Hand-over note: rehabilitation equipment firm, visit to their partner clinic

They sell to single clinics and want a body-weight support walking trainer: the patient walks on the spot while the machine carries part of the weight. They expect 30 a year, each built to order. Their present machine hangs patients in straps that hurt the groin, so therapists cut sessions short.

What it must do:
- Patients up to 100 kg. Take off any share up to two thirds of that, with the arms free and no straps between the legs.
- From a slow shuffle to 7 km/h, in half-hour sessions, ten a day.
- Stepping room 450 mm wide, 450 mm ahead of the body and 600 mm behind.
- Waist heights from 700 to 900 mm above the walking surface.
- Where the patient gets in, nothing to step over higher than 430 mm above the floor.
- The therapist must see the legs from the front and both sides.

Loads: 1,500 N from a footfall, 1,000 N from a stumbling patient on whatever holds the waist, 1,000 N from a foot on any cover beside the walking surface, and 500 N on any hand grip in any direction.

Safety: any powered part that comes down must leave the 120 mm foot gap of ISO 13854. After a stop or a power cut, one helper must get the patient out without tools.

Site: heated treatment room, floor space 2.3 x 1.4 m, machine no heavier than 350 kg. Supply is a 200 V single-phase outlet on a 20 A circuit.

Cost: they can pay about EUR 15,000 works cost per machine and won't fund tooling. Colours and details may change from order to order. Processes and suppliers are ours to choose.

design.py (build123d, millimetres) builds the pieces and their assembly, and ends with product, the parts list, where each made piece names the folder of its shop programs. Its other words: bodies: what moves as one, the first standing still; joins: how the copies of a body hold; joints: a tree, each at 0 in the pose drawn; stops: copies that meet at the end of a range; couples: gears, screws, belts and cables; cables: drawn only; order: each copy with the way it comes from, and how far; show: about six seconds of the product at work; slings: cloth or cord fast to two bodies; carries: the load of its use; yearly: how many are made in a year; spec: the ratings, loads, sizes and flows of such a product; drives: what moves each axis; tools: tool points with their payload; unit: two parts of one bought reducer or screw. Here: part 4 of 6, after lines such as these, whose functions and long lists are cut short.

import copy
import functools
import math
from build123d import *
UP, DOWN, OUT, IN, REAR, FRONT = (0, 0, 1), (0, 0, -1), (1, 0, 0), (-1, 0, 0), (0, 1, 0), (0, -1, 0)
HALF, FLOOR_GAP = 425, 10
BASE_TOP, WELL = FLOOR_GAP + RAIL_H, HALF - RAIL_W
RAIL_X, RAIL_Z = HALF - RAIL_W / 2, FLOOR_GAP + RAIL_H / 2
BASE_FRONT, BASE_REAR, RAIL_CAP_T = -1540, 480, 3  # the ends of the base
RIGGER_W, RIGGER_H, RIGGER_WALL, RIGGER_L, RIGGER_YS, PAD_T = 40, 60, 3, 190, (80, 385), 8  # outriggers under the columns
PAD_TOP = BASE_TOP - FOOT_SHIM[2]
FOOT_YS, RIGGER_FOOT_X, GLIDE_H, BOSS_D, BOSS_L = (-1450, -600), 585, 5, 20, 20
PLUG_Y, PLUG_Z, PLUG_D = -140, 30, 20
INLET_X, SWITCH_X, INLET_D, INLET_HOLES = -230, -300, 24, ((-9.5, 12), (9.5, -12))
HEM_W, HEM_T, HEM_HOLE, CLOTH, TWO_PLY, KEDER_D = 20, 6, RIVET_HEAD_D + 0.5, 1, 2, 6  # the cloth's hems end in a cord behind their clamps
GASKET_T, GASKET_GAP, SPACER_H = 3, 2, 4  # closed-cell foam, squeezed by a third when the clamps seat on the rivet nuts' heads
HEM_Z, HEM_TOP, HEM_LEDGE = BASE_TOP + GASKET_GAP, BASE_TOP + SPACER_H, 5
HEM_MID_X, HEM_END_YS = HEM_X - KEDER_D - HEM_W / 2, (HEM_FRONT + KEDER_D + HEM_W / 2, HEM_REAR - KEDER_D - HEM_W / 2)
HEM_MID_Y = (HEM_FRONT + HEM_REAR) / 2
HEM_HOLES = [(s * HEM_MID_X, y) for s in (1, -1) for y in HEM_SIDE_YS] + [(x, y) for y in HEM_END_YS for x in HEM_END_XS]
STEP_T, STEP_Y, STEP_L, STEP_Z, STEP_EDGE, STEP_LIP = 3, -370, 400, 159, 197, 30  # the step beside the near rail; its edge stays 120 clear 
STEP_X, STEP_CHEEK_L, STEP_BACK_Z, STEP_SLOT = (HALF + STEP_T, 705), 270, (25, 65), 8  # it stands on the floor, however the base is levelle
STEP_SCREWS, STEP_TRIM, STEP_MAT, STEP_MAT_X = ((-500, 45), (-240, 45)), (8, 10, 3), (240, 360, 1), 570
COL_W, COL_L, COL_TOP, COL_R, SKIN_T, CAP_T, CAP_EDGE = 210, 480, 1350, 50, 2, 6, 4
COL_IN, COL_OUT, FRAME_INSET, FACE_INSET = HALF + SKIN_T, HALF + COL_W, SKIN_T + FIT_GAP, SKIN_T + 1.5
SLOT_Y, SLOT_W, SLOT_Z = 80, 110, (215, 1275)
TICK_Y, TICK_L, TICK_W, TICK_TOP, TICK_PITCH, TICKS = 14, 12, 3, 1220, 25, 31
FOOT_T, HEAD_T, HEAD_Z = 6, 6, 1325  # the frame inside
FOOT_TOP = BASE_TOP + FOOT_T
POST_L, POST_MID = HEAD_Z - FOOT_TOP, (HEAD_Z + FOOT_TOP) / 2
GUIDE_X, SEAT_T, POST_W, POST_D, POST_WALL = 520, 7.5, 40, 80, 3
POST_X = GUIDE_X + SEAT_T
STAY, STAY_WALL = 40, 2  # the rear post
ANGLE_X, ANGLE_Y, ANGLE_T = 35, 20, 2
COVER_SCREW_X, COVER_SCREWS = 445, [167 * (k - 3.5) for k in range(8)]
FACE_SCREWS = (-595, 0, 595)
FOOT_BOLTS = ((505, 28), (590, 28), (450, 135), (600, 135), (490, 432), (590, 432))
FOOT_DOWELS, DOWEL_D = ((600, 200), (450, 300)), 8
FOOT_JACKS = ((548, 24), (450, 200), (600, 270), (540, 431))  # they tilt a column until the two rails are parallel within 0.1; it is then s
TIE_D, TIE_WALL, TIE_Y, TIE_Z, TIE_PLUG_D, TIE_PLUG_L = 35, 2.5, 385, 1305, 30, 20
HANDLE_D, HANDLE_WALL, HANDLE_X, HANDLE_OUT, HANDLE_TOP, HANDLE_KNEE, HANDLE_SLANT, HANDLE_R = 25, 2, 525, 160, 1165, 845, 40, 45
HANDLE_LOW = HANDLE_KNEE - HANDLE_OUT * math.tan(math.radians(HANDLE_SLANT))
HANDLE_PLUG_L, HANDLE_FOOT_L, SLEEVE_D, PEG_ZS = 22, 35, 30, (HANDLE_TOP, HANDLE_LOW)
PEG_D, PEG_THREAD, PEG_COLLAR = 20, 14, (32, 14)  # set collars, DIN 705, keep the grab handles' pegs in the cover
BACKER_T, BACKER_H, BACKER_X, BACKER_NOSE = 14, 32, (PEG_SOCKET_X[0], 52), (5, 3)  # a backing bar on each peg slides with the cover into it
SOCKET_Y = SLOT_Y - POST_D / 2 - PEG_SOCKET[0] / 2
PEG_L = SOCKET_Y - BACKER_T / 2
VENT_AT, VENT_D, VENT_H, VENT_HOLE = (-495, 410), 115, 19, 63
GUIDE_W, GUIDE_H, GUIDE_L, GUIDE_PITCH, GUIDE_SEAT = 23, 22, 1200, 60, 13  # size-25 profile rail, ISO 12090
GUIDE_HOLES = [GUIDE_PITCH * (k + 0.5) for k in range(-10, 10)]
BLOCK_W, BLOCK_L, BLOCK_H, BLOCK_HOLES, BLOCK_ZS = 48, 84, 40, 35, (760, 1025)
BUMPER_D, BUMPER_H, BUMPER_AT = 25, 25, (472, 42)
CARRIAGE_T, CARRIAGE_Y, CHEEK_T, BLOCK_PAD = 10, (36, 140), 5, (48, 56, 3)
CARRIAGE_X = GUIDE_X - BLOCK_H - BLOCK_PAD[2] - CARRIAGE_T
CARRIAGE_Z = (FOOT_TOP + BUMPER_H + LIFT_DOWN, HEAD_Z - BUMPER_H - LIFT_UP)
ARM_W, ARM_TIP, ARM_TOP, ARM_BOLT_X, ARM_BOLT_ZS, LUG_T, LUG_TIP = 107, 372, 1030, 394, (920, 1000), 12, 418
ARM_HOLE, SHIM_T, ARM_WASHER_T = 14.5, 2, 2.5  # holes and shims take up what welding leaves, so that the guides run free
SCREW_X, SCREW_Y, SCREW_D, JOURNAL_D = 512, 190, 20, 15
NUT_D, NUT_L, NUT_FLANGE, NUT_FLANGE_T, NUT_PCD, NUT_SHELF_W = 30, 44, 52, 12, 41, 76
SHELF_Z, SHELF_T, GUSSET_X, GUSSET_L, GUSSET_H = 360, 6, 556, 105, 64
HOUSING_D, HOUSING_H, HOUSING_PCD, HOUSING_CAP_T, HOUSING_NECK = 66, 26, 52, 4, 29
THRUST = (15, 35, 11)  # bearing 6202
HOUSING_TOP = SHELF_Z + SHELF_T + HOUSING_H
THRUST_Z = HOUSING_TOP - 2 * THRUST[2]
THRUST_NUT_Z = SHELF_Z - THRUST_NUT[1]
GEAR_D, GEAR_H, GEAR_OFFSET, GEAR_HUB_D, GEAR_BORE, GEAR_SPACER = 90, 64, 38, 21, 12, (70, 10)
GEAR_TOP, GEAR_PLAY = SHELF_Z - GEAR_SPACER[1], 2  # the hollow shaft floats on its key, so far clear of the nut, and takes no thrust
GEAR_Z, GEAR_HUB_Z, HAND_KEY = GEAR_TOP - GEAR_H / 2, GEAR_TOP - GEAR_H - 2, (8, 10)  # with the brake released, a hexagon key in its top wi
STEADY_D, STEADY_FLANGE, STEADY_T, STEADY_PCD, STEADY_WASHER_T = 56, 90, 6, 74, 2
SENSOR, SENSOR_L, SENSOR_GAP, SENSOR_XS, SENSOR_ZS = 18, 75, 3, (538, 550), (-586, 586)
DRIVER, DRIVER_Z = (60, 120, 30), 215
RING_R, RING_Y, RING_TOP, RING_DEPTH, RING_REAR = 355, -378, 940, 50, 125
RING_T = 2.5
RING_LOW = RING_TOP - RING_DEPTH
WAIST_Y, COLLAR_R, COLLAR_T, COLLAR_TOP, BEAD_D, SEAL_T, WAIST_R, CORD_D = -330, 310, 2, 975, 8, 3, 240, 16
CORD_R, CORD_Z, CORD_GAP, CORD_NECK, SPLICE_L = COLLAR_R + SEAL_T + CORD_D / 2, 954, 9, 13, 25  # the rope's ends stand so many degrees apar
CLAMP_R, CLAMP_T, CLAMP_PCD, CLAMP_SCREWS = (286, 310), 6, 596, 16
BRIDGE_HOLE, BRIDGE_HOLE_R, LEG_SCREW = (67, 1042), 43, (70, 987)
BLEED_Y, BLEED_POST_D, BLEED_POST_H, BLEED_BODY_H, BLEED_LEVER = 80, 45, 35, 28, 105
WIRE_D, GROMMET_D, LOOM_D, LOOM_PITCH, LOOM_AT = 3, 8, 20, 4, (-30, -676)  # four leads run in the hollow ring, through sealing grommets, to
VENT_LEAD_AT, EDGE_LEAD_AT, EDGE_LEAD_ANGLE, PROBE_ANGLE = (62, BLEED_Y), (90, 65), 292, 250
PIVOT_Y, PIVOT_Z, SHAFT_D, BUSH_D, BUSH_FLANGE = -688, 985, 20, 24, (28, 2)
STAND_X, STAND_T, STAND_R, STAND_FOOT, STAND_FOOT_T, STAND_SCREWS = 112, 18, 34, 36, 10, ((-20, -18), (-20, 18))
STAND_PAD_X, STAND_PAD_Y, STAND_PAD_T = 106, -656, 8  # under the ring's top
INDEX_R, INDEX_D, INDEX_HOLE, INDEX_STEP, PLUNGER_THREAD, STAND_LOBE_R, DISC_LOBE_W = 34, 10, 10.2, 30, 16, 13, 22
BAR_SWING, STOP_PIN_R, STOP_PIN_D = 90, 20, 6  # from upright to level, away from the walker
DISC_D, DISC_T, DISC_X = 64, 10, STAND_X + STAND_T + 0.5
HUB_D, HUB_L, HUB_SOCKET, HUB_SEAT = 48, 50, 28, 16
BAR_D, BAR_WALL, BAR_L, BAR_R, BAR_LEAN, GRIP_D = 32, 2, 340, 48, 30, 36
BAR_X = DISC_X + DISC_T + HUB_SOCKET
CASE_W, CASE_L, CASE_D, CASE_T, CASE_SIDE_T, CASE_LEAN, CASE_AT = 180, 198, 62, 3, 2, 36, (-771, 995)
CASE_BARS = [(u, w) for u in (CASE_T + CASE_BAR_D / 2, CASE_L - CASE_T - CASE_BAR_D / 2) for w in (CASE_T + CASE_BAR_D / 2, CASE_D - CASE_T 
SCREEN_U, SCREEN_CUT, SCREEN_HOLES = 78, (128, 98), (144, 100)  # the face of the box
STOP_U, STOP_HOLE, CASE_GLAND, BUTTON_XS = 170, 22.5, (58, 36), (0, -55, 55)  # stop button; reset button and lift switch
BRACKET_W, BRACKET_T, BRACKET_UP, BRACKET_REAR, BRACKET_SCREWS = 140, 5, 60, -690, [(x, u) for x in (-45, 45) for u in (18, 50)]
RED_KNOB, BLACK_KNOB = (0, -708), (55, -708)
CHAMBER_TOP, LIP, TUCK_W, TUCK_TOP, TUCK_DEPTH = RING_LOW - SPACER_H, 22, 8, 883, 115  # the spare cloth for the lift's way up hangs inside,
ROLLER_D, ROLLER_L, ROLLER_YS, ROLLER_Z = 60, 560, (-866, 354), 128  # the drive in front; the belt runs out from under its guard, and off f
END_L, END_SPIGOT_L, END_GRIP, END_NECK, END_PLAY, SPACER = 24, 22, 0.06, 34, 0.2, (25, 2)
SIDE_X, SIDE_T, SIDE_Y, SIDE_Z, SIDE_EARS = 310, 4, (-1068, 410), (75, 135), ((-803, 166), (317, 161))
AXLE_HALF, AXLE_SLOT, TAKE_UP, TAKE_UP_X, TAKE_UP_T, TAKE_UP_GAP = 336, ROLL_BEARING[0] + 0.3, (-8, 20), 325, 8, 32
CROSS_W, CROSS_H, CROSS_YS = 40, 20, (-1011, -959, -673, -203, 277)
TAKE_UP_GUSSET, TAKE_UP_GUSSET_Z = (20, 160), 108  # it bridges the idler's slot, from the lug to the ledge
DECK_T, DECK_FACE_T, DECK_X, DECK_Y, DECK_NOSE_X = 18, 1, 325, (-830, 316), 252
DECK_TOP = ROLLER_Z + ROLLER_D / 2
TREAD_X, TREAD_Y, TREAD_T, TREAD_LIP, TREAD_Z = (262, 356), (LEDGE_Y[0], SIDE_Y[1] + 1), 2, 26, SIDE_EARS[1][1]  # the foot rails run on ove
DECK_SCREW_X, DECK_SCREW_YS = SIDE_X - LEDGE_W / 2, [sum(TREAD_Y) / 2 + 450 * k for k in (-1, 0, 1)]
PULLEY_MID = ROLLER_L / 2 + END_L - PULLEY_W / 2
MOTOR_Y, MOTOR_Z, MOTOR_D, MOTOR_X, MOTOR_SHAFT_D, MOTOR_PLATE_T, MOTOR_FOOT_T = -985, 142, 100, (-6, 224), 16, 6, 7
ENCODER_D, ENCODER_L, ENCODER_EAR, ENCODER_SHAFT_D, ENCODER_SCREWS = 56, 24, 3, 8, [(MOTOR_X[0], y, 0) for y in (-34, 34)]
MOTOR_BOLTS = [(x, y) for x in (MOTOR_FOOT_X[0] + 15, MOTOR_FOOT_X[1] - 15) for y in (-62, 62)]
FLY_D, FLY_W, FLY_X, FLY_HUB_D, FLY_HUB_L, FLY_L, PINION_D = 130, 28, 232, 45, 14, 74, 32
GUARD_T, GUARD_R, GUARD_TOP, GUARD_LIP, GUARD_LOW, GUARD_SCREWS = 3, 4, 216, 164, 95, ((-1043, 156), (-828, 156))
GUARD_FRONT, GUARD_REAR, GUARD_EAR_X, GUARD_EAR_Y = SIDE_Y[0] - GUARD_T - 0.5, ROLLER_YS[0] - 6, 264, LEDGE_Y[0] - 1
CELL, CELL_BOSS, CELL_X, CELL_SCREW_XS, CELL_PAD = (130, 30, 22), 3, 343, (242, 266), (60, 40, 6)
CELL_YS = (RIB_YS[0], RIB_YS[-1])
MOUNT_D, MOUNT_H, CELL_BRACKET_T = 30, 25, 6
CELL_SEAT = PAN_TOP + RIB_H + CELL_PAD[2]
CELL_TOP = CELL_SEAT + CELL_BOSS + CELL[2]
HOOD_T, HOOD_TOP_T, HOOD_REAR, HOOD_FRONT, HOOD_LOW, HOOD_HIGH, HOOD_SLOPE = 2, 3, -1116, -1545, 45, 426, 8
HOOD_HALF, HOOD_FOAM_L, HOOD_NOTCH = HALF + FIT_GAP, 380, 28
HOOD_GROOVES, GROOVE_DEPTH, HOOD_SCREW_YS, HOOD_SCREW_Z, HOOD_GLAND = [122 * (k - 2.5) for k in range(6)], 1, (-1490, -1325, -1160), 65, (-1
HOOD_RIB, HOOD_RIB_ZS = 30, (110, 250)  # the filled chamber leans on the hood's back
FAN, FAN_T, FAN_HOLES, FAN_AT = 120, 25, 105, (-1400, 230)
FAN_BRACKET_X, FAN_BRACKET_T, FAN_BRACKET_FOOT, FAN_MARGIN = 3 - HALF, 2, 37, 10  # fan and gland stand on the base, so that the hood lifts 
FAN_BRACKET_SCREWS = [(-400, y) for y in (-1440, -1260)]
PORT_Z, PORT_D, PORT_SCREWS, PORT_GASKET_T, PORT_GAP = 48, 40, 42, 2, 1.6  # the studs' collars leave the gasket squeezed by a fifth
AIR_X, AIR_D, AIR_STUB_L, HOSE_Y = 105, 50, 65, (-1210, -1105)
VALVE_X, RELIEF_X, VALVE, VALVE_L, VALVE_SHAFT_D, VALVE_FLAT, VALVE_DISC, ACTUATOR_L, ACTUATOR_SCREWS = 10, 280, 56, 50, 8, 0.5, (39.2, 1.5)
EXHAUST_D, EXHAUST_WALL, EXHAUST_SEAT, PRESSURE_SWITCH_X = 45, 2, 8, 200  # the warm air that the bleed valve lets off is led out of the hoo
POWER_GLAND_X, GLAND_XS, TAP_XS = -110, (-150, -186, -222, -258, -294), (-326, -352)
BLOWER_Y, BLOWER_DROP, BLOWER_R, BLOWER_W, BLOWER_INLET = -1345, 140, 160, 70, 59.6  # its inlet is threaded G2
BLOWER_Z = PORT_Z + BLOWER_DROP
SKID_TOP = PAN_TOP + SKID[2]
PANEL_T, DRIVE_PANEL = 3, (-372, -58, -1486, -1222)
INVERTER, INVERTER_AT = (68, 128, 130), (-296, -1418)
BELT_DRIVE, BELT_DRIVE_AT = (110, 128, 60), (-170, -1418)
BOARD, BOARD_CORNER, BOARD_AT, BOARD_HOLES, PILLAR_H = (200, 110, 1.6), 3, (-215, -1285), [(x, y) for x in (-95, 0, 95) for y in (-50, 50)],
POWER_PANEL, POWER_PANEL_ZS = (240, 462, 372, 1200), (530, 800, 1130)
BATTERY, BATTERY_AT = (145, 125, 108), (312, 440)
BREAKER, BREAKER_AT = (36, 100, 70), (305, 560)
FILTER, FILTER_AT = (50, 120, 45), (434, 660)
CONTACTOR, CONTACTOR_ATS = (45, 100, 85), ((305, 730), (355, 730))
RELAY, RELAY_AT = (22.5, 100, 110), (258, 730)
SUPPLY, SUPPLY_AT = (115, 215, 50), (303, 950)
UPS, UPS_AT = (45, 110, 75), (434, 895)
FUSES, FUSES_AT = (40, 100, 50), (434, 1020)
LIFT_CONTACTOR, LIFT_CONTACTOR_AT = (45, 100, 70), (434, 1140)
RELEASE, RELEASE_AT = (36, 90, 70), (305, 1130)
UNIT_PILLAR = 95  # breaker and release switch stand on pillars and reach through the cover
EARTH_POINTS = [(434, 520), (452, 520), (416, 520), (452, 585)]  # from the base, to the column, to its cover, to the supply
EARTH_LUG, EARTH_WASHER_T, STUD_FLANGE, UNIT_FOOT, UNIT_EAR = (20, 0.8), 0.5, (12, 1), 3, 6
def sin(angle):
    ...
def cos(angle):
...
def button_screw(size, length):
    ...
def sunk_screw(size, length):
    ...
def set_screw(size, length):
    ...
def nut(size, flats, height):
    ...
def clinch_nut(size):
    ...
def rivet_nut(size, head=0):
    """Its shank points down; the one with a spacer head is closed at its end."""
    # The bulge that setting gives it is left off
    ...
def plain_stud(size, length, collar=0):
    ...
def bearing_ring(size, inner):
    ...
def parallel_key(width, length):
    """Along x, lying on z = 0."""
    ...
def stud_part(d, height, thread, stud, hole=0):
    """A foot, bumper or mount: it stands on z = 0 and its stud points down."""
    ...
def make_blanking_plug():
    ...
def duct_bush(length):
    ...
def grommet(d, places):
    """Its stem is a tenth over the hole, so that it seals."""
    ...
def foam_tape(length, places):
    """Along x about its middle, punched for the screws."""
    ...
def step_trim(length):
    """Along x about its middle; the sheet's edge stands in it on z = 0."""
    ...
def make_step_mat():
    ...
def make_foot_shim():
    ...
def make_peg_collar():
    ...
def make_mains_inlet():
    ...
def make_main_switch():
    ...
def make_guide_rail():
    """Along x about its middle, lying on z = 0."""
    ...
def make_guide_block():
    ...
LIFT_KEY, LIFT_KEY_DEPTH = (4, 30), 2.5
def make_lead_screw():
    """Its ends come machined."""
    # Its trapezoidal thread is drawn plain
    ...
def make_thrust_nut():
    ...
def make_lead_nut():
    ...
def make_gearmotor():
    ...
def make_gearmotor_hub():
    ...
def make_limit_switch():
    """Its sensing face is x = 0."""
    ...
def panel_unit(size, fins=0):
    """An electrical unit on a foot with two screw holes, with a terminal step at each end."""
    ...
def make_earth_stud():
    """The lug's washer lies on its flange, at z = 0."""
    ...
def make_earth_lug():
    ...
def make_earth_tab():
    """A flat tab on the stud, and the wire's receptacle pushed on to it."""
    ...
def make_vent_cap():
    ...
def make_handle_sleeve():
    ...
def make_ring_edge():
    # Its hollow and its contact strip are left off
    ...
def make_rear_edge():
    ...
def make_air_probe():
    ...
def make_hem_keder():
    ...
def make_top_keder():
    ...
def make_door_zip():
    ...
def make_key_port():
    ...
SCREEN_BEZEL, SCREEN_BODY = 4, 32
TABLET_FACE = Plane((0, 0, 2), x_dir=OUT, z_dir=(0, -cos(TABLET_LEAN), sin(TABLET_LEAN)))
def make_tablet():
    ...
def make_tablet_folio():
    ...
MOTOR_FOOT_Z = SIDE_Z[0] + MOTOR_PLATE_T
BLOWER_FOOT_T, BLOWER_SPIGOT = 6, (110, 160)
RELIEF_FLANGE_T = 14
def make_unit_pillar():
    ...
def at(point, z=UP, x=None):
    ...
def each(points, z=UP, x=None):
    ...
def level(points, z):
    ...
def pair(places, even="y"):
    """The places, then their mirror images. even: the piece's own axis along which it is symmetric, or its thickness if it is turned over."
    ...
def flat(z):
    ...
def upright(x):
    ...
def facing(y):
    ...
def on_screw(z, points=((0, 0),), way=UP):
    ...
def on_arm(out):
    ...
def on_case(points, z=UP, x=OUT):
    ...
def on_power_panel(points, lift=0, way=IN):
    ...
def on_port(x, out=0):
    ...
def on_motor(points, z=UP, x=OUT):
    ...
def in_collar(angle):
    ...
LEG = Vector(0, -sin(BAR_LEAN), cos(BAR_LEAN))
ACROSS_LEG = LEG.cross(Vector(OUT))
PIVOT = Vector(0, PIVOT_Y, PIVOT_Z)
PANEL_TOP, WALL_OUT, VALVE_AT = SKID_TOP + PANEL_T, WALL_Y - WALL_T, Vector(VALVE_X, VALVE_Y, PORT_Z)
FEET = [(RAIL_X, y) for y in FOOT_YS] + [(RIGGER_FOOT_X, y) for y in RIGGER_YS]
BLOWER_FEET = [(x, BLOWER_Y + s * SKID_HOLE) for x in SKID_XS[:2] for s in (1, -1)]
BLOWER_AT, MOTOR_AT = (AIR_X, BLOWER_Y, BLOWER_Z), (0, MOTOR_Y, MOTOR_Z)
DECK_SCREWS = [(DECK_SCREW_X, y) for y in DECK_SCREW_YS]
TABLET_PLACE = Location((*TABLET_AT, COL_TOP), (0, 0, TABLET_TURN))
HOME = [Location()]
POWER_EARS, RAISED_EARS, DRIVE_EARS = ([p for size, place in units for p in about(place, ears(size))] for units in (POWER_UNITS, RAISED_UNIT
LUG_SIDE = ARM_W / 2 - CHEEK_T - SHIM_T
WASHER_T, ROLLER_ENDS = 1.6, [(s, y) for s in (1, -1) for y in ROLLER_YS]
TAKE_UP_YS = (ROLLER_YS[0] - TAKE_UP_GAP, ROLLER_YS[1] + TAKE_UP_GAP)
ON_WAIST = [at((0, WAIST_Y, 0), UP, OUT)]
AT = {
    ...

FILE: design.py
    "Hood nut": pair(each([(HALF, y, HOOD_SCREW_Z) for y in HOOD_SCREW_YS], OUT)),
    "Fan bracket nut": each(level(FAN_BRACKET_SCREWS, BASE_TOP)),
    "Hood foam": pair([at((HALF, HOOD_SCREW_YS[1], HOOD_SCREW_Z), OUT, REAR)]),
    "Outrigger": pair(each([(HALF, y, PAD_TOP - PAD_T - RIGGER_H / 2) for y in RIGGER_YS], UP, OUT)),
    "Column pad": pair([flat(PAD_TOP - PAD_T)], PAD_T),
    "Foot boss": pair(each(level(FEET, GLIDE_H))),
    "Levelling foot": pair(each(level(FEET, GLIDE_H), DOWN)),
    "Blanking plug": pair([at((HALF, PLUG_Y, PLUG_Z), OUT)]),
    "Mains inlet": [at((INLET_X, BASE_REAR, RAIL_Z), REAR, IN)],
    "Inlet screw": each([(middle - x, BASE_REAR + 2, RAIL_Z + z) for middle in (INLET_X, SWITCH_X) for x, z in INLET_HOLES], REAR),
    "Main switch": [at((SWITCH_X, BASE_REAR, RAIL_Z), REAR, IN)],
    "Hem gasket": [flat(HEM_Z - GASKET_T)],
    "Side hem strip": pair([at((HEM_MID_X, HEM_MID_Y, HEM_TOP), UP, REAR)]),
    "End hem strip": each([(0, y, HEM_TOP) for y in HEM_END_YS], UP, OUT),
    "Hem screw": each(level(HEM_HOLES, HEM_TOP + HEM_T)),
    "Step tread": [at((0, STEP_Y, 0), UP, OUT)],
    "Step cheek": [facing(STEP_Y - STEP_L / 2 + STEP_T), facing(STEP_Y + STEP_L / 2)],
    "Step back": [upright(HALF)],
    "Step sole": each([(STEP_X[0] + STEP_CHEEK_L / 2, STEP_Y + s * (STEP_L - STEP_T) / 2, STEP_TRIM[2]) for s in (-1, 1)], UP, OUT),
    "Step trim": [at((STEP_X[0] + STEP_T / 2, STEP_Y, STEP_EDGE), DOWN, REAR)],
    "Step mat": [at((STEP_MAT_X, STEP_Y, STEP_Z), UP, OUT)],
    "Step nut": each([(HALF, y, z) for y, z in STEP_SCREWS], OUT),
    "Step screw": each([(HALF + STEP_T, y, z) for y, z in STEP_SCREWS], OUT),

    "Foot plate": pair([flat(BASE_TOP)], FOOT_T),
    "Post": pair([at((POST_X + POST_W / 2, SLOT_Y, POST_MID), UP, OUT)], 0),
    "Guide seat": pair([at((GUIDE_X, SLOT_Y, POST_MID), UP, OUT)], 0),
    "Peg socket": pair(each([(HANDLE_X, SOCKET_Y, z) for z in PEG_ZS], UP, OUT), 0),
    "Shelf gusset": pair([at((GUSSET_X, SLOT_Y + POST_D / 2, SHELF_Z + SHELF_T), OUT, REAR)], SHELF_T),
    "Cover nut": pair([at((COVER_SCREW_X, y, POST_MID + z), way) for y, way in ((FRAME_INSET + ANGLE_T, REAR), (COL_L - FRAME_INSET - ANGLE_T, FRONT)) for z in COVER_SCREWS]),
    "Face nut": pair(each([(COL_IN + ANGLE_T, y, POST_MID + z) for y in (TICK_Y, COL_L - TICK_Y) for z in FACE_SCREWS], OUT)),
    "Strip nut": pair(each([(COL_IN + SKIN_T, y, z) for y, z in STRIP_SCREWS], OUT)),
    "Driver nut": pair(each([(COL_IN + STAY, TIE_Y, DRIVER_Z + z) for _, z in ears(DRIVER)], OUT)),
    "Power panel nut": on_power_panel([(TIE_Y, z) for z in POWER_PANEL_ZS], -PANEL_T),
    "Power unit nut": on_power_panel(POWER_EARS + RAISED_EARS + EARTH_POINTS, -PANEL_T, OUT),
    "Rear post": pair([at((COL_IN + STAY / 2, TIE_Y, 0), UP, OUT)]),
    "Edge angle": pair([at((COL_IN, FRAME_INSET, POST_MID), UP, OUT), at((COL_IN, COL_L - FRAME_INSET, POST_MID), DOWN, OUT)], 0),
    "Cover foam": pair([at((COVER_SCREW_X, y, POST_MID), way, UP) for y, way in ((FRAME_INSET, FRONT), (COL_L - FRAME_INSET, REAR))]),
    "Bearing shelf": pair([flat(SHELF_Z)], SHELF_T),
    "Head plate": pair([flat(HEAD_Z)], HEAD_T),
    "Column bolt": pair(each(level(FOOT_BOLTS, FOOT_TOP))),
    "Column dowel": pair(each(level(FOOT_DOWELS, PAD_TOP - PAD_T))),
    "Foot shim": pair(each(level(FOOT_BOLTS, PAD_TOP), UP, IN)),
    "Jack screw": pair(each(level(FOOT_JACKS, PAD_TOP + 12))),
    "Bumper": pair([at((*BUMPER_AT, FOOT_TOP)), at((*BUMPER_AT, HEAD_Z), DOWN)]),
    "Guide rail": pair([at((GUIDE_X, SLOT_Y, POST_MID), IN, UP)]),
    "Rail screw": pair(each([(GUIDE_X - GUIDE_SEAT, SLOT_Y, POST_MID + z) for z in GUIDE_HOLES], IN)),
    "Guide block": pair(each([(GUIDE_X, SLOT_Y, z) for z in BLOCK_ZS], IN, UP)),
    "Block screw": pair(each([(CARRIAGE_X, y, z) for middle in BLOCK_ZS for y, z in about((SLOT_Y, middle), corners(BLOCK_HOLES, BLOCK_HOLES))], IN)),
    "Carriage plate": pair([upright(CARRIAGE_X)], CARRIAGE_T),
    "Block pad": pair(each([(CARRIAGE_X + CARRIAGE_T, SLOT_Y, z) for z in BLOCK_ZS], OUT, REAR)),
    "Arm cheek": pair([facing(SLOT_Y - ARM_W / 2 + CHEEK_T), facing(SLOT_Y + ARM_W / 2)], CHEEK_T),
    "Nut shelf": on_screw(CARRIAGE_Z[1] - CARRIAGE_T),
    "Lead screw": on_screw(0),
    "Lead nut": on_screw(CARRIAGE_Z[1]),
    "Nut screw": on_screw(CARRIAGE_Z[1] + NUT_FLANGE_T, ring_of(NUT_PCD, 4, 45)),
    "Thrust housing": on_screw(SHELF_Z + SHELF_T),
    "Thrust bearing outer": pair(each([(SCREW_X, SCREW_Y, THRUST_Z + k * THRUST[2]) for k in (0, 1)])),
    "Thrust bearing inner": pair(each([(SCREW_X, SCREW_Y, THRUST_Z + k * THRUST[2]) for k in (0, 1)])),
    "Thrust cap": on_screw(HOUSING_TOP),
    "Thrust nut": on_screw(THRUST_NUT_Z),
    "Gear spacer": on_screw(GEAR_TOP),
    "Housing screw": on_screw(HOUSING_TOP + HOUSING_CAP_T, ring_of(HOUSING_PCD, 4, 45)),
    "Steady bush": on_screw(HEAD_Z + HEAD_T),
    "Steady washer": on_screw(HEAD_Z + HEAD_T + STEADY_T, ring_of(STEADY_PCD, 3)),
    "Steady screw": on_screw(HEAD_Z + HEAD_T + STEADY_T + STEADY_WASHER_T, ring_of(STEADY_PCD, 3)),
    "Lift key": pair([at((SCREW_X + GEAR_BORE / 2 - LIFT_KEY_DEPTH, SCREW_Y, GEAR_Z), OUT, UP)]),
    "Lift gearmotor": pair([at((SCREW_X, SCREW_Y, GEAR_Z), UP, OUT)], 0),
    "Lift gearmotor hub": on_screw(GEAR_HUB_Z),
    "Limit switch": pair(each([(CARRIAGE_X + CARRIAGE_T + SENSOR_GAP, SLOT_Y + POST_D / 2, POST_MID + z) for z in SENSOR_ZS], REAR, OUT)),
    "Switch screw": pair(each([(x, SLOT_Y + POST_D / 2 + SENSOR, POST_MID + z) for x in SENSOR_XS for z in SENSOR_ZS], REAR)),
    "Lift driver": pair([at((COL_IN + STAY, TIE_Y, DRIVER_Z), OUT, REAR)]),
    "Driver screw": pair(each([(COL_IN + STAY + UNIT_FOOT, TIE_Y, DRIVER_Z + z) for _, z in ears(DRIVER)], OUT)),
    "Inner face": pair([upright(HALF)], SKIN_T),
    "Face screw": pair(each([(HALF, y, POST_MID + z) for y in (TICK_Y, COL_L - TICK_Y) for z in FACE_SCREWS], IN)),
    "Slot strip": [at((COL_IN, 0, 0), UP, OUT), at((-COL_IN, 2 * SLOT_Y, 0), UP, IN)],
    "Strip screw": pair(each([(HALF, y, z) for y, z in STRIP_SCREWS], IN)),
    "Near cover": HOME,
    "Far cover": HOME,
    "Near cap": [flat(COL_TOP - CAP_T)],
    "Far cap": [at((0, COL_L, COL_TOP - CAP_T), UP, IN)],

    "Vent cap": [at((*VENT_AT, COL_TOP))],
    "Cover screw": pair([at((COVER_SCREW_X, y, POST_MID + z), way) for y, way in ((0, FRONT), (COL_L, REAR)) for z in COVER_SCREWS]),
    "Grab handle": pair([at((HANDLE_X, 0, 0), UP, OUT)], "x"),
    "Handle plug": pair([at((HANDLE_X, 0, HANDLE_TOP), FRONT)]),
    "Handle foot": pair([at((HANDLE_X, 0, HANDLE_LOW), (0, -cos(HANDLE_SLANT), sin(HANDLE_SLANT)), IN)], "x"),
    "Handle peg": pair(each([(HANDLE_X, 0, z) for z in PEG_ZS], REAR)),
    "Handle sleeve": pair([at((HANDLE_X, 0, 0), UP, OUT)], "x"),
    "Handle collar": pair(each([(HANDLE_X, SKIN_T, z) for z in PEG_ZS], REAR, IN)),
    "Handle screw": pair(each([(HANDLE_X - PEG_D / 2 - 8, SKIN_T + PEG_COLLAR[1] / 2, z) for z in PEG_ZS], IN)),
    "Handle backer": pair(each([(HANDLE_X, SOCKET_Y, z) for z in PEG_ZS], UP, OUT), 0),
    "Backer screw": pair(each([(HANDLE_X, PEG_L + BACKER_T, z) for z in PEG_ZS], REAR)),
    "Tie bar": [at((-HALF, TIE_Y, TIE_Z), OUT)],
    "Tie plug": pair([at((HALF, TIE_Y, TIE_Z), IN)]),
    "Tie screw": pair([at((COL_IN + STAY_WALL, TIE_Y, TIE_Z), OUT)]),
    "Power panel": [upright(-COL_IN - STAY - PANEL_T)],
    "Power panel screw": on_power_panel([(TIE_Y, z) for z in POWER_PANEL_ZS]),
    "Unit pillar": on_power_panel(RAISED_EARS),
    "Leakage breaker": on_power_panel([BREAKER_AT], UNIT_PILLAR),
    "Mains filter": on_power_panel([FILTER_AT]),
    "Safety contactor": on_power_panel(CONTACTOR_ATS),
    "Power supply": on_power_panel([SUPPLY_AT]),
    "Safety relay": on_power_panel([RELAY_AT]),
    "Lift battery": on_power_panel([BATTERY_AT]),
    "Battery charger": on_power_panel([UPS_AT]),
    "Fuse block": on_power_panel([FUSES_AT]),
    "Lift contactor": on_power_panel([LIFT_CONTACTOR_AT]),
    "Release switch": on_power_panel([RELEASE_AT], UNIT_PILLAR),
    "Power unit screw": on_power_panel(POWER_EARS, UNIT_FOOT) + on_power_panel(RAISED_EARS, UNIT_PILLAR + UNIT_FOOT),
    "Earth lock washer": on_power_panel(EARTH_POINTS),
    "Earth lug": on_power_panel(EARTH_POINTS, EARTH_WASHER_T),
    "Earth screw": on_power_panel(EARTH_POINTS, EARTH_WASHER_T + EARTH_LUG[1]),
    "Tablet folio": [TABLET_PLACE],
    "Tablet": [TABLET_PLACE * Location(TABLET_FACE.offset(3))],

    "Ring bottom": [flat(RING_LOW)],
    "Ring rim": [at((0, RING_Y, RING_LOW + RING_T), UP, OUT)],
    "Ring back": [facing(RING_REAR)],
    "Collar": [at((0, WAIST_Y, RING_LOW + RING_T), UP, OUT)],
    "Ring top": [flat(RING_TOP - RING_T)],
    "Collar bead": [at((0, WAIST_Y, COLLAR_TOP - BEAD_D / 2), UP, OUT)],
    "Stand pad": [flat(RING_TOP - RING_T - STAND_PAD_T)],
    "Vent post": [at((0, BLEED_Y, RING_TOP), UP, OUT)],
    "Clamp nut": each(level(about((0, WAIST_Y), clamp_holes()), RING_LOW), DOWN),
    "Bridge": HOME,
    "Bridge lug": pair([facing(SLOT_Y - LUG_SIDE + LUG_T), facing(SLOT_Y + LUG_SIDE)], LUG_T),
    "Leg screw": pair([at((RING_R, *LEG_SCREW), IN)]),
    "Arm shim": pair([facing(SLOT_Y - LUG_SIDE), facing(SLOT_Y + LUG_SIDE + SHIM_T)], SHIM_T),
    "Arm washer": on_arm(0),
    "Arm bolt": on_arm(ARM_WASHER_T),
    "Desk pad": [Location(DESK)],
    "Ring gasket": [at((0, WAIST_Y, CHAMBER_TOP + TWO_PLY), UP, OUT)],
    "Clamp ring": [at((0, WAIST_Y, CHAMBER_TOP - CLAMP_T), UP, OUT)],
    "Clamp screw": each(level(about((0, WAIST_Y), clamp_holes()), CHAMBER_TOP - CLAMP_T), DOWN),
    "Ring safety edge": [at((0, WAIST_Y, CHAMBER_TOP - CLAMP_T), UP, OUT)],
    "Rear safety edge": [flat(RING_LOW)],
    "Air probe": [in_collar(PROBE_ANGLE)],
    "Lead grommet": [at((*VENT_LEAD_AT, RING_TOP)), at((*EDGE_LEAD_AT, RING_LOW), DOWN), in_collar(EDGE_LEAD_ANGLE)],
    "Loom grommet": [at((*LOOM_AT, RING_TOP), UP, OUT), *on_case([(-LOOM_AT[0], 0, CASE_GLAND[1])], FRONT)],
    "Waist seal": ON_WAIST,
    "Waist zip": [at((0, WAIST_Y, RING_TOP + 1), UP, OUT)],
    "Shorts": ON_WAIST,
    "Seal cord": [at((0, WAIST_Y, CORD_Z), UP, OUT)],
    "Cord tail": [at((0, WAIST_Y, CORD_Z), UP, OUT)],
    "Cam buckle": [at((CORD_R, WAIST_Y, CORD_Z), UP, OUT)],
    "Vent valve": [at((0, BLEED_Y, RING_TOP + BLEED_POST_H), UP, OUT)],
    "Vent lever": [at((0, BLEED_Y, RING_TOP + BLEED_POST_H + BLEED_BODY_H), UP, OUT)],

    "Pivot stand": pair([at(PIVOT + (STAND_X, 0, 0), UP, OUT)]),
    "Stand screw": pair(each(level(about((STAND_X, PIVOT_Y), STAND_SCREWS), RING_TOP + STAND_FOOT_T))),
    "Pivot bush": pair([at(PIVOT + (STAND_X + STAND_T, 0, 0), IN)]),
    "Stop pin": pair([at(PIVOT + (DISC_X + DISC_T - 24.5, 0, -STOP_PIN_R), OUT)]),
    "Plunger body": pair([at(PIVOT + (STAND_X, 0, INDEX_R), IN, REAR)]),
    "Plunger pin": pair([at(PIVOT + (STAND_X, 0, INDEX_R), IN, REAR)]),
    "Index disc": pair([at(PIVOT + (DISC_X, 0, 0), OUT, ACROSS_LEG)], DISC_T),
    "Handlebar hub": pair([at(PIVOT + (DISC_X + DISC_T, 0, 0), OUT, ACROSS_LEG)], "x"),
    "Handlebar": [at(PIVOT, -ACROSS_LEG, OUT)],
    "Handlebar grip": [at(PIVOT + LEG * BAR_L + (BAR_R - BAR_X, 0, 0), OUT)],
    "Pivot shaft": [at(PIVOT - (SHAFT_HALF, 0, 0), OUT)],
    "Hub screw": [at(PIVOT + (s * BAR_X, 0, 0) + ACROSS_LEG * s * (SHAFT_D / 2 + 12), ACROSS_LEG * s) for s in (1, -1)],
    "Hub plug": pair([at(PIVOT + (DISC_X + DISC_T + HUB_L, 0, 0), OUT)]),
    "Case bracket": HOME,
    "Red knob": [at((*RED_KNOB, RING_TOP + BRACKET_T))],
    "Black knob": [at((*BLACK_KNOB, RING_TOP + BRACKET_T))],
    "Case back": on_case([(0, 0, 0)]),
    "Case bar": on_case([(-CASE_HALF, u, w) for u, w in CASE_BARS], OUT, REAR),
    "Case face": on_case([(0, 0, CASE_D - CASE_T)]),
    "Case side": on_case([(CASE_HALF, 0, 0), (-CASE_W / 2, 0, 0)], OUT, REAR),
    "Case screw": [p for s in (1, -1) for p in on_case([(s * CASE_W / 2, u, w) for u, w in CASE_BARS], (s, 0, 0), REAR)],
    "Bracket screw": on_case(level(BRACKET_SCREWS, -BRACKET_T), DOWN),
    "Bracket nut": on_case(level(BRACKET_SCREWS, CASE_T)),
    "Touch panel nut": on_case(level(about((0, SCREEN_U), corners(*SCREEN_HOLES)), CASE_D - CASE_T), DOWN),
    "Touch panel": on_case([(0, SCREEN_U, CASE_D)]),
    "Touch panel screw": on_case(level(about((0, SCREEN_U), corners(*SCREEN_HOLES)), CASE_D + SCREEN_BEZEL)),
    "Stop button": on_case([(BUTTON_XS[0], STOP_U, CASE_D)]),
    "Reset button": on_case([(BUTTON_XS[1], STOP_U, CASE_D)]),
    "Lift switch": on_case([(BUTTON_XS[2], STOP_U, CASE_D)]),
    "Button nut": on_case([(x, STOP_U, CASE_D - CASE_T) for x in BUTTON_XS], DOWN),
    "Case gland": on_case([(CASE_GLAND[0], 0, CASE_GLAND[1])], FRONT),
    "Gland nut": on_case([(CASE_GLAND[0], CASE_T, CASE_GLAND[1])], REAR),

    "Load cell": pair(each([(0, y, CELL_SEAT) for y in CELL_YS], UP, OUT)),
    "Cell screw": pair(each([(x, y, CELL_TOP) for y in CELL_YS for x in CELL_SCREW_XS])),
    "Deck mount": pair(each([(CELL_X, y, CELL_TOP) for y in CELL_YS])),
    "Deck mount screw": pair(each([(CELL_X, y, CELL_TOP + MOUNT_H + CELL_BRACKET_T) for y in CELL_YS])),
    "Cross tube": each([(0, y, SIDE_Z[0] - CROSS_H / 2) for y in CROSS_YS], UP, OUT),
    "Side plate": pair([upright(SIDE_X)], SIDE_T),
    "Deck ledge": each([(s * DECK_SCREW_X, 0, sum(SIDE_Z) / 2) for s in (1, -1)], UP, OUT),
    "Cell bracket": pair(each([(CELL_X, y, CELL_TOP + MOUNT_H) for y in CELL_YS], UP, OUT)),
    "Take-up lug": pair([facing(TAKE_UP_YS[0]), facing(TAKE_UP_YS[1] + TAKE_UP_T)], TAKE_UP_T),
    "Take-up gusset": pair([at((SIDE_X + SIDE_T, TAKE_UP_YS[1], TAKE_UP_GUSSET_Z), UP, OUT)], SIDE_T),
    "Motor plate": on_motor([(0, 0, SIDE_Z[0])]),
    "Roller tube": each([(-ROLLER_L / 2, y, ROLLER_Z) for y in ROLLER_YS], OUT),
    "Roller end": [at((s * ROLLER_L / 2, y, ROLLER_Z), (s, 0, 0)) for s, y in ROLLER_ENDS if (s, y) != (-1, ROLLER_YS[0])],
    "Roller pulley": [at((-ROLLER_L / 2, ROLLER_YS[0], ROLLER_Z), IN, UP)],
    "Roller bearing outer": [at((s * (ROLLER_L / 2 + END_L), y, ROLLER_Z), (-s, 0, 0)) for s, y in ROLLER_ENDS],
    "Roller bearing inner": [at((s * (ROLLER_L / 2 + END_L), y, ROLLER_Z), (-s, 0, 0)) for s, y in ROLLER_ENDS],
    "Axle spacer": [at((s * (ROLLER_L / 2 + END_L), y, ROLLER_Z), (s, 0, 0)) for s, y in ROLLER_ENDS],
    "Roller axle": each([(0, y, ROLLER_Z) for y in ROLLER_YS], OUT, REAR),
    "Deck nut": pair(each(level(DECK_SCREWS, SIDE_Z[1]))),
    "Motor nut": on_motor(level(MOTOR_BOLTS, SIDE_Z[0]), DOWN),
    "Motor washer": on_motor(level(MOTOR_BOLTS, MOTOR_FOOT_Z + MOTOR_FOOT_T)),
    "Take-up screw": pair([at((TAKE_UP_X, y + s * TAKE_UP_T, ROLLER_Z), (0, s, 0)) for s, y in zip((-1, 1), TAKE_UP_YS)]),
    "Deck cushion": pair(each(level(DECK_SCREWS, SIDE_Z[1]), UP, OUT)),
    "Deck": [flat(DECK_TOP - DECK_FACE_T - DECK_T)],
    "Deck face": [flat(DECK_TOP - DECK_FACE_T)],
    "Rail packer": each([(s * DECK_SCREW_X, 0, DECK_TOP) for s in (1, -1)], UP, OUT),
    "Foot rail": pair([at((*DECK_SCREWS[1], TREAD_Z), UP, OUT)]),
    "Deck screw": pair(each(level(DECK_SCREWS, TREAD_Z + TREAD_T))),
    "Walking belt": HOME,
    "Belt motor": on_motor([(0, 0, MOTOR_Z)]),
    "Belt motor shaft": on_motor([(0, 0, MOTOR_Z)]),
    "Belt encoder": on_motor([(0, 0, MOTOR_Z)]),
    "Encoder screw": on_motor([(x - ENCODER_EAR, y, MOTOR_Z) for x, y, _ in ENCODER_SCREWS], IN, REAR),
    "Motor screw": on_motor(level(MOTOR_BOLTS, MOTOR_FOOT_Z + MOTOR_FOOT_T + WASHER_T)),
    "Flywheel": on_motor([(FLY_X, 0, MOTOR_Z)], OUT, UP),
    "Flywheel screw": on_motor([(FLY_X + FLY_HUB_L / 2, -MOTOR_SHAFT_D / 2 - 15, MOTOR_Z)], FRONT),
    "Drive belt": [at((-PULLEY_MID, 0, 0), UP, OUT)],
    "Motor guard": HOME,
    "Guard cheek": pair([upright(SIDE_X + SIDE_T)], GUARD_T),
    "Ear cheek": pair([upright(GUARD_EAR_X - GUARD_T)], GUARD_T),
    "Guard screw": pair(each([(SIDE_X + SIDE_T + GUARD_T, y, z) for y, z in GUARD_SCREWS], OUT)),

    "Blower mount": each(level(BLOWER_FEET, SKID_TOP)),
    "Blower": [at(BLOWER_AT, UP, OUT)],
    "Blower impeller": [at(BLOWER_AT, UP, OUT)],
    "Blower screw": each(level(BLOWER_FEET, SKID_TOP + MOUNT_H + BLOWER_FOOT_T)),
    "Intake silencer": [at((AIR_X - BLOWER_W / 2 - 1, BLOWER_Y, BLOWER_Z), IN)],
    "Air hose": [at((AIR_X, HOSE_Y[0], PORT_Z), REAR)],
    "Hose clip": each([(AIR_X, y, PORT_Z) for y in (HOSE_Y[0] + 8, HOSE_Y[1] - 30)], REAR, OUT),
    "Port gasket": each([(x, WALL_OUT - PORT_GAP, PORT_Z) for x in (VALVE_X, RELIEF_X)], REAR, OUT),
    "Port nut": on_port(VALVE_X, PORT_GAP + VALVE_L) + on_port(RELIEF_X, PORT_GAP + RELIEF_FLANGE_T),
    "Valve body": [at(VALVE_AT, REAR, OUT)],
    "Valve shaft": [at(VALVE_AT, OUT, FRONT)],
    "Valve disc": [at(VALVE_AT - (0, VALVE_FLAT, 0), FRONT, OUT)],
    "Disc screw": each([VALVE_AT + (x, -VALVE_FLAT - VALVE_DISC[1], 0) for x in DISC_SCREWS], FRONT),
    "Valve actuator": [at(VALVE_AT - (VALVE / 2, 0, 0), IN, FRONT)],
    "Valve actuator hub": [at(VALVE_AT - (VALVE / 2, 0, 0), IN, FRONT)],
    "Actuator screw": each([VALVE_AT + (-VALVE / 2 - ACTUATOR_L, y, -z) for z, y in ACTUATOR_SCREWS], IN),
    "Exhaust pipe": [at((VALVE_X, EXHAUST_Y, PORT_Z), FRONT)],
    "Exhaust screw": [at((VALVE_X, EXHAUST_Y - EXHAUST_SEAT / 2, PORT_Z + EXHAUST_D / 2 + 6))],
    "Relief valve": [at((RELIEF_X, WALL_OUT - PORT_GAP, PORT_Z), FRONT, OUT)],
    "Pressure switch": [at((PRESSURE_SWITCH_X, WALL_OUT, PORT_Z), FRONT, OUT)],
    "Motor gland": [at((POWER_GLAND_X, WALL_OUT, PORT_Z), FRONT, OUT)],
    "Signal gland": each([(x, WALL_OUT, PORT_Z) for x in GLAND_XS], FRONT, OUT),
    "Pressure tap": each([(x, WALL_OUT, PORT_Z) for x in TAP_XS], FRONT, OUT),
    "Drive panel": [flat(SKID_TOP)],
    "Drive panel screw": each(level(DRIVE_PANEL_SCREWS, PANEL_TOP)),
    "Blower inverter": [at((*INVERTER_AT, PANEL_TOP), UP, OUT)],
    "Belt motor driver": [at((*BELT_DRIVE_AT, PANEL_TOP), UP, OUT)],
    "Drive unit nut": each(level(DRIVE_EARS, SKID_TOP), DOWN),
    "Drive unit screw": each(level(DRIVE_EARS, PANEL_TOP + UNIT_FOOT)),
    "Board pillar": each(level(about(BOARD_AT, BOARD_HOLES), PANEL_TOP), UP, OUT),
    "Controller board": [at((*BOARD_AT, PANEL_TOP + PILLAR_H), UP, OUT)],
    "Board screw": each(level(about(BOARD_AT, BOARD_HOLES), PANEL_TOP + PILLAR_H + BOARD[2])),
    "Hood wall": HOME,
    "Hood back": [facing(HOOD_REAR)],
    "Hood top": [Location(HOOD_LID)],
    "Hood rib": [Location(HOOD_LID) * Pos(0, sum(HOOD_LID_Y) / 2, -HOOD_RIB / 2), *each([(0, HOOD_REAR - HOOD_T - HOOD_RIB / 2, z) for z in HOOD_RIB_ZS], UP, OUT)],
    "Fan bracket": HOME,
    "Fan bracket screw": each(level(FAN_BRACKET_SCREWS, BASE_TOP + FAN_BRACKET_T)),
    "Hood gland": [at((FAN_BRACKET_X, *HOOD_GLAND), IN)],
    "Hood gland nut": [at((FAN_BRACKET_X + FAN_BRACKET_T, *HOOD_GLAND), OUT)],
    "Hood fan": [at((FAN_BRACKET_X + FAN_BRACKET_T, *FAN_AT), OUT, REAR)],
    "Fan screw": each([(FAN_BRACKET_X, y, z) for y, z in FAN_SCREWS], IN),
    "Fan nut": each([(FAN_BRACKET_X + FAN_BRACKET_T + FAN_T, y, z) for y, z in FAN_SCREWS], OUT),
    "Hood screw": pair(each([(HOOD_HALF + HOOD_T, y, HOOD_SCREW_Z) for y in HOOD_SCREW_YS], OUT)),
}


def placed(name, piece):
    return [place * piece for place in AT[name]]


if __name__ == "__main__":
    assembly = Compound(children=[
        *placed("Chamber front", make_front_panel()),  # Chamber front
        *placed("Chamber near front corner", make_near_front_corner_panel()),  # Chamber near front corner
        *placed("Chamber far front corner", make_far_front_corner_panel()),  # Chamber far front corner
        *placed("Chamber near side", make_near_side_panel()),  # Chamber near side
        *placed("Chamber far side", make_far_side_panel()),  # Chamber far side
        *placed("Chamber near rear corner", make_near_rear_corner_panel()),  # Chamber near rear corner
        *placed("Chamber far rear corner", make_far_rear_corner_panel()),  # Chamber far rear corner
        *placed("Chamber door", make_door_panel()),  # Chamber door
        *placed("Chamber near front tape", seam_tape("front")),  # Chamber near front tape
        *placed("Chamber far front tape", seam_tape("front", -1)),  # Chamber far front tape
        *placed("Chamber near front side tape", seam_tape("front corner")),  # Chamber near front side tape
        *placed("Chamber far front side tape", seam_tape("front corner", -1)),  # Chamber far front side tape
        *placed("Chamber near rear side tape", seam_tape("side")),  # Chamber near rear side tape
        *placed("Chamber far rear side tape", seam_tape("side", -1)),  # Chamber far rear side tape
        *placed("Chamber near door tape", seam_tape("rear corner")),  # Chamber near door tape
        *placed("Chamber far door tape", seam_tape("rear corner", -1)),  # Chamber far door tape
        *placed("Chamber front window", make_front_window()),  # Chamber front window
        *placed("Chamber side window", make_side_window()),  # Chamber side window
        *placed("Chamber quarter window", make_quarter_window()),  # Chamber quarter window
        *placed("Chamber zip", make_door_zip()),  # Chamber zip
        *placed("Chamber key port", make_key_port()),  # Chamber key port
        *placed("Chamber hem", make_chamber_hem()),  # Chamber hem
        *placed("Chamber hem keder", make_hem_keder()),  # Chamber hem keder
        *placed("Chamber top", make_chamber_top()),  # Chamber top
        *placed("Chamber top keder", make_top_keder()),  # Chamber top keder
        *placed("Floor pan", make_floor_pan()),  # Floor pan
        *placed("Near rail", make_near_rail()),  # Near rail
        *placed("Far rail", make_far_rail()),  # Far rail
        *placed("Rear tube", make_rear_tube()),  # Rear tube
        *placed("Front tube", make_front_tube()),  # Front tube
        *placed("Rail cap", make_rail_cap()),  # Rail cap
        *placed("Front wall", make_front_wall()),  # Front wall
        *placed("Air stub", make_air_stub()),  # Air stub
        *placed("Air scoop", make_air_scoop()),  # Air scoop
        *placed("Pan rib", make_pan_rib()),  # Pan rib
        *placed("Cell pad", make_cell_pad()),  # Cell pad
        *placed("Skid", make_skid()),  # Skid
        *placed("Skid boss", make_skid_boss()),  # Skid boss
        *placed("Outrigger", make_outrigger()),  # Outrigger
        *placed("Column pad", make_column_pad()),  # Column pad
        *placed("Foot boss", make_foot_boss()),  # Foot boss
        *placed("Valve stud", plain_stud(5, 60, PORT_GAP)),  # Valve stud
        *placed("Relief stud", plain_stud(5, 25, PORT_GAP)),  # Relief stud
        *placed("Earth stud", make_earth_stud()),  # Earth stud
        *placed("Cover earth stud", plain_stud(4, 10)),  # Cover earth stud
        *placed("Bond washer", bar(8, EARTH_WASHER_T, 4.3)),  # Bond washer
        *placed("Bond lug", make_earth_lug()),  # Bond lug
        *placed("Bond tab", make_earth_tab()),  # Bond tab
        *placed("Bond nut", nut(4, 7, 3.2)),  # Bond nut
        *placed("Duct bush", duct_bush(5)),  # Duct bush
        *placed("Duct sleeve", duct_bush(50)),  # Duct sleeve
        *placed("Hem nut", rivet_nut(6, SPACER_H)),  # Hem nut
        *placed("Hood nut", rivet_nut(4)),  # Hood nut
        *placed("Fan bracket nut", rivet_nut(4)),  # Fan bracket nut
        *placed("Hood foam", foam_tape(HOOD_FOAM_L, [y - HOOD_SCREW_YS[1] for y in HOOD_SCREW_YS])),  # Hood foam
        *placed("Levelling foot", stud_part(44, GLIDE_H, 10, 25)),  # Levelling foot
        *placed("Blanking plug", make_blanking_plug()),  # Blanking plug
        *placed("Mains inlet", make_mains_inlet()),  # Mains inlet
        *placed("Inlet screw", button_screw(3, 6)),  # Inlet screw
        *placed("Main switch", make_main_switch()),  # Main switch
        *placed("Hem gasket", make_hem_gasket()),  # Hem gasket
        *placed("Side hem strip", make_side_hem_strip()),  # Side hem strip
        *placed("End hem strip", make_end_hem_strip()),  # End hem strip
        *placed("Hem screw", button_screw(6, 25)),  # Hem screw
        *placed("Step tread", make_step_tread()),  # Step tread
        *placed("Step cheek", make_step_cheek()),  # Step cheek
        *placed("Step back", make_step_back()),  # Step back
        *placed("Step sole", step_trim(STEP_CHEEK_L)),  # Step sole
        *placed("Step trim", step_trim(STEP_L)),  # Step trim
        *placed("Step mat", make_step_mat()),  # Step mat
        *placed("Step nut", rivet_nut(4)),  # Step nut
        *placed("Step screw", cap_screw(4, 12)),  # Step screw
        *placed("Foot plate", make_foot_plate()),  # Foot plate
        *placed("Post", make_post()),  # Post
        *placed("Guide seat", make_guide_seat()),  # Guide seat
        *placed("Peg socket", make_peg_socket()),  # Peg socket
        *placed("Rear post", make_rear_post()),  # Rear post
        *placed("Edge angle", make_edge_angle()),  # Edge angle
        *placed("Cover foam", foam_tape(POST_L - 20, COVER_SCREWS)),  # Cover foam
        *placed("Bearing shelf", make_bearing_shelf()),  # Bearing shelf
        *placed("Shelf gusset", make_shelf_gusset()),  # Shelf gusset
        *placed("Head plate", make_head_plate()),  # Head plate
        *placed("Cover nut", clinch_nut(4)),  # Cover nut
        *placed("Face nut", clinch_nut(4)),  # Face nut
        *placed("Driver nut", rivet_nut(4)),  # Driver nut
        *placed("Power panel nut", rivet_nut(4)),  # Power panel nut
        *placed("Column bolt", cap_screw(10, 16)),  # Column bolt
        *placed("Column dowel", bar(DOWEL_D, 16)),  # Column dowel
        *placed("Foot shim", make_foot_shim()),  # Foot shim
        *placed("Jack screw", set_screw(8, 12)),  # Jack screw
        *placed("Bumper", stud_part(BUMPER_D, BUMPER_H, 6, 6)),  # Bumper
        *placed("Guide rail", make_guide_rail()),  # Guide rail
        *placed("Rail screw", cap_screw(6, 20)),  # Rail screw
        *placed("Guide block", make_guide_block()),  # Guide block
        *placed("Block screw", cap_screw(6, 20)),  # Block screw
        *placed("Carriage plate", make_carriage_plate()),  # Carriage plate
        *placed("Block pad", make_block_pad()),  # Block pad
        *placed("Arm cheek", make_arm_cheek()),  # Arm cheek
        *placed("Nut shelf", make_nut_shelf()),  # Nut shelf
        *placed("Lead screw", make_lead_screw()),  # Lead screw
        *placed("Lead nut", make_lead_nut()),  # Lead nut
        *placed("Nut screw", cap_screw(5, 20)),  # Nut screw
        *placed("Thrust housing", make_thrust_housing()),  # Thrust housing
        *placed("Thrust bearing outer", bearing_ring(THRUST, False)),  # Thrust bearing outer
        *placed("Thrust bearing inner", bearing_ring(THRUST, True)),  # Thrust bearing inner
        *placed("Thrust cap", make_thrust_cap()),  # Thrust cap
        *placed("Thrust nut", make_thrust_nut()),  # Thrust nut
        *placed("Gear spacer", make_gear_spacer()),  # Gear spacer
        *placed("Housing screw", cap_screw(6, 55)),  # Housing screw
        *placed("Steady bush", make_steady_bush()),  # Steady bush
        *placed("Steady washer", bar(15, STEADY_WASHER_T, 5.3)),  # Steady washer
        *placed("Steady screw", button_screw(5, 16)),  # Steady screw
        *placed("Lift key", parallel_key(*LIFT_KEY)),  # Lift key
        *placed("Lift gearmotor", make_gearmotor()),  # Lift gearmotor
        *placed("Lift gearmotor hub", make_gearmotor_hub()),  # Lift gearmotor hub
        *placed("Limit switch", make_limit_switch()),  # Limit switch
        *placed("Switch screw", cap_screw(3, 25)),  # Switch screw
        *placed("Lift driver", panel_unit(DRIVER, 5)),  # Lift driver
        *placed("Driver screw", cap_screw(4, 12)),  # Driver screw
        *placed("Inner face", make_inner_face()),  # Inner face
        *placed("Face screw", button_screw(4, 8)),  # Face screw
        *placed("Slot strip", make_slot_strip()),  # Slot strip
        *placed("Strip nut", clinch_nut(4)),  # Strip nut
        *placed("Strip screw", button_screw(4, 6)),  # Strip screw
        *placed("Near cover", make_near_cover()),  # Near cover

        *placed("Far cover", make_far_cover()),  # Far cover
        *placed("Near cap", make_near_cap()),  # Near cap
        *placed("Far cap", make_far_cap()),  # Far cap
        *placed("Vent cap", make_vent_cap()),  # Vent cap
        *placed("Cover screw", button_screw(4, 10)),  # Cover screw
        *placed("Grab handle", make_grab_handle()),  # Grab handle
        *placed("Handle plug", make_handle_plug()),  # Handle plug
        *placed("Handle foot", make_handle_foot()),  # Handle foot
        *placed("Handle peg", make_handle_peg()),  # Handle peg
        *placed("Handle sleeve", make_handle_sleeve()),  # Handle sleeve
        *placed("Handle collar", make_peg_collar()),  # Handle collar
        *placed("Handle screw", set_screw(6, 8)),  # Handle screw
        *placed("Handle backer", make_handle_backer()),  # Handle backer
        *placed("Backer screw", sunk_screw(10, 25)),  # Backer screw
        *placed("Tie bar", make_tie_bar()),  # Tie bar
        *placed("Tie plug", make_tie_plug()),  # Tie plug
        *placed("Tie screw", cap_screw(10, 20)),  # Tie screw
        *placed("Power panel", make_power_panel()),  # Power panel
        *placed("Power unit nut", clinch_nut(4)),  # Power unit nut
        *placed("Power panel screw", cap_screw(4, 12)),  # Power panel screw
        *placed("Unit pillar", make_unit_pillar()),  # Unit pillar
        *placed("Leakage breaker", panel_unit(BREAKER)),  # Leakage breaker
        *placed("Mains filter", panel_unit(FILTER)),  # Mains filter
        *placed("Safety contactor", panel_unit(CONTACTOR)),  # Safety contactor
        *placed("Power supply", panel_unit(SUPPLY, 9)),  # Power supply
        *placed("Safety relay", panel_unit(RELAY)),  # Safety relay
        *placed("Lift battery", panel_unit(BATTERY)),  # Lift battery
        *placed("Battery charger", panel_unit(UPS, 4)),  # Battery charger
        *placed("Fuse block", panel_unit(FUSES)),  # Fuse block
        *placed("Lift contactor", panel_unit(LIFT_CONTACTOR)),  # Lift contactor
        *placed("Release switch", panel_unit(RELEASE)),  # Release switch
        *placed("Power unit screw", cap_screw(4, 8)),  # Power unit screw
        *placed("Earth lock washer", bar(8, EARTH_WASHER_T, 4.3)),  # Earth lock washer
        *placed("Earth lug", make_earth_lug()),  # Earth lug
        *placed("Earth screw", cap_screw(4, 8)),  # Earth screw
        *placed("Tablet folio", make_tablet_folio()),  # Tablet folio
        *placed("Tablet", make_tablet()),  # Tablet
        *placed("Ring bottom", make_ring_bottom()),  # Ring bottom
        *placed("Ring rim", make_ring_rim()),  # Ring rim
        *placed("Ring back", make_ring_back()),  # Ring back
        *placed("Collar", make_collar()),  # Collar
        *placed("Ring top", make_ring_top()),  # Ring top
        *placed("Stand pad", make_stand_pad()),  # Stand pad
        *placed("Collar bead", make_collar_bead()),  # Collar bead
        *placed("Vent post", make_vent_post()),  # Vent post
        *placed("Bridge", make_bridge()),  # Bridge
        *placed("Bridge lug", make_bridge_lug()),  # Bridge lug
        *placed("Leg screw", button_screw(8, 10)),  # Leg screw
        *placed("Arm shim", make_arm_shim()),  # Arm shim
        *placed("Arm washer", bar(24, ARM_WASHER_T, 13)),  # Arm washer
        *placed("Arm bolt", cap_screw(12, 25)),  # Arm bolt
        *placed("Desk pad", make_desk_pad()),  # Desk pad
        *placed("Clamp nut", rivet_nut(6, SPACER_H)),  # Clamp nut
        *placed("Ring gasket", make_ring_gasket()),  # Ring gasket
        *placed("Clamp ring", make_clamp_ring()),  # Clamp ring
        *placed("Clamp screw", button_screw(6, 25)),  # Clamp screw
        *placed("Ring safety edge", make_ring_edge()),  # Ring safety edge
        *placed("Rear safety edge", make_rear_edge()),  # Rear safety edge
        *placed("Air probe", make_air_probe()),  # Air probe
        *placed("Lead grommet", grommet(GROMMET_D, [0])),  # Lead grommet
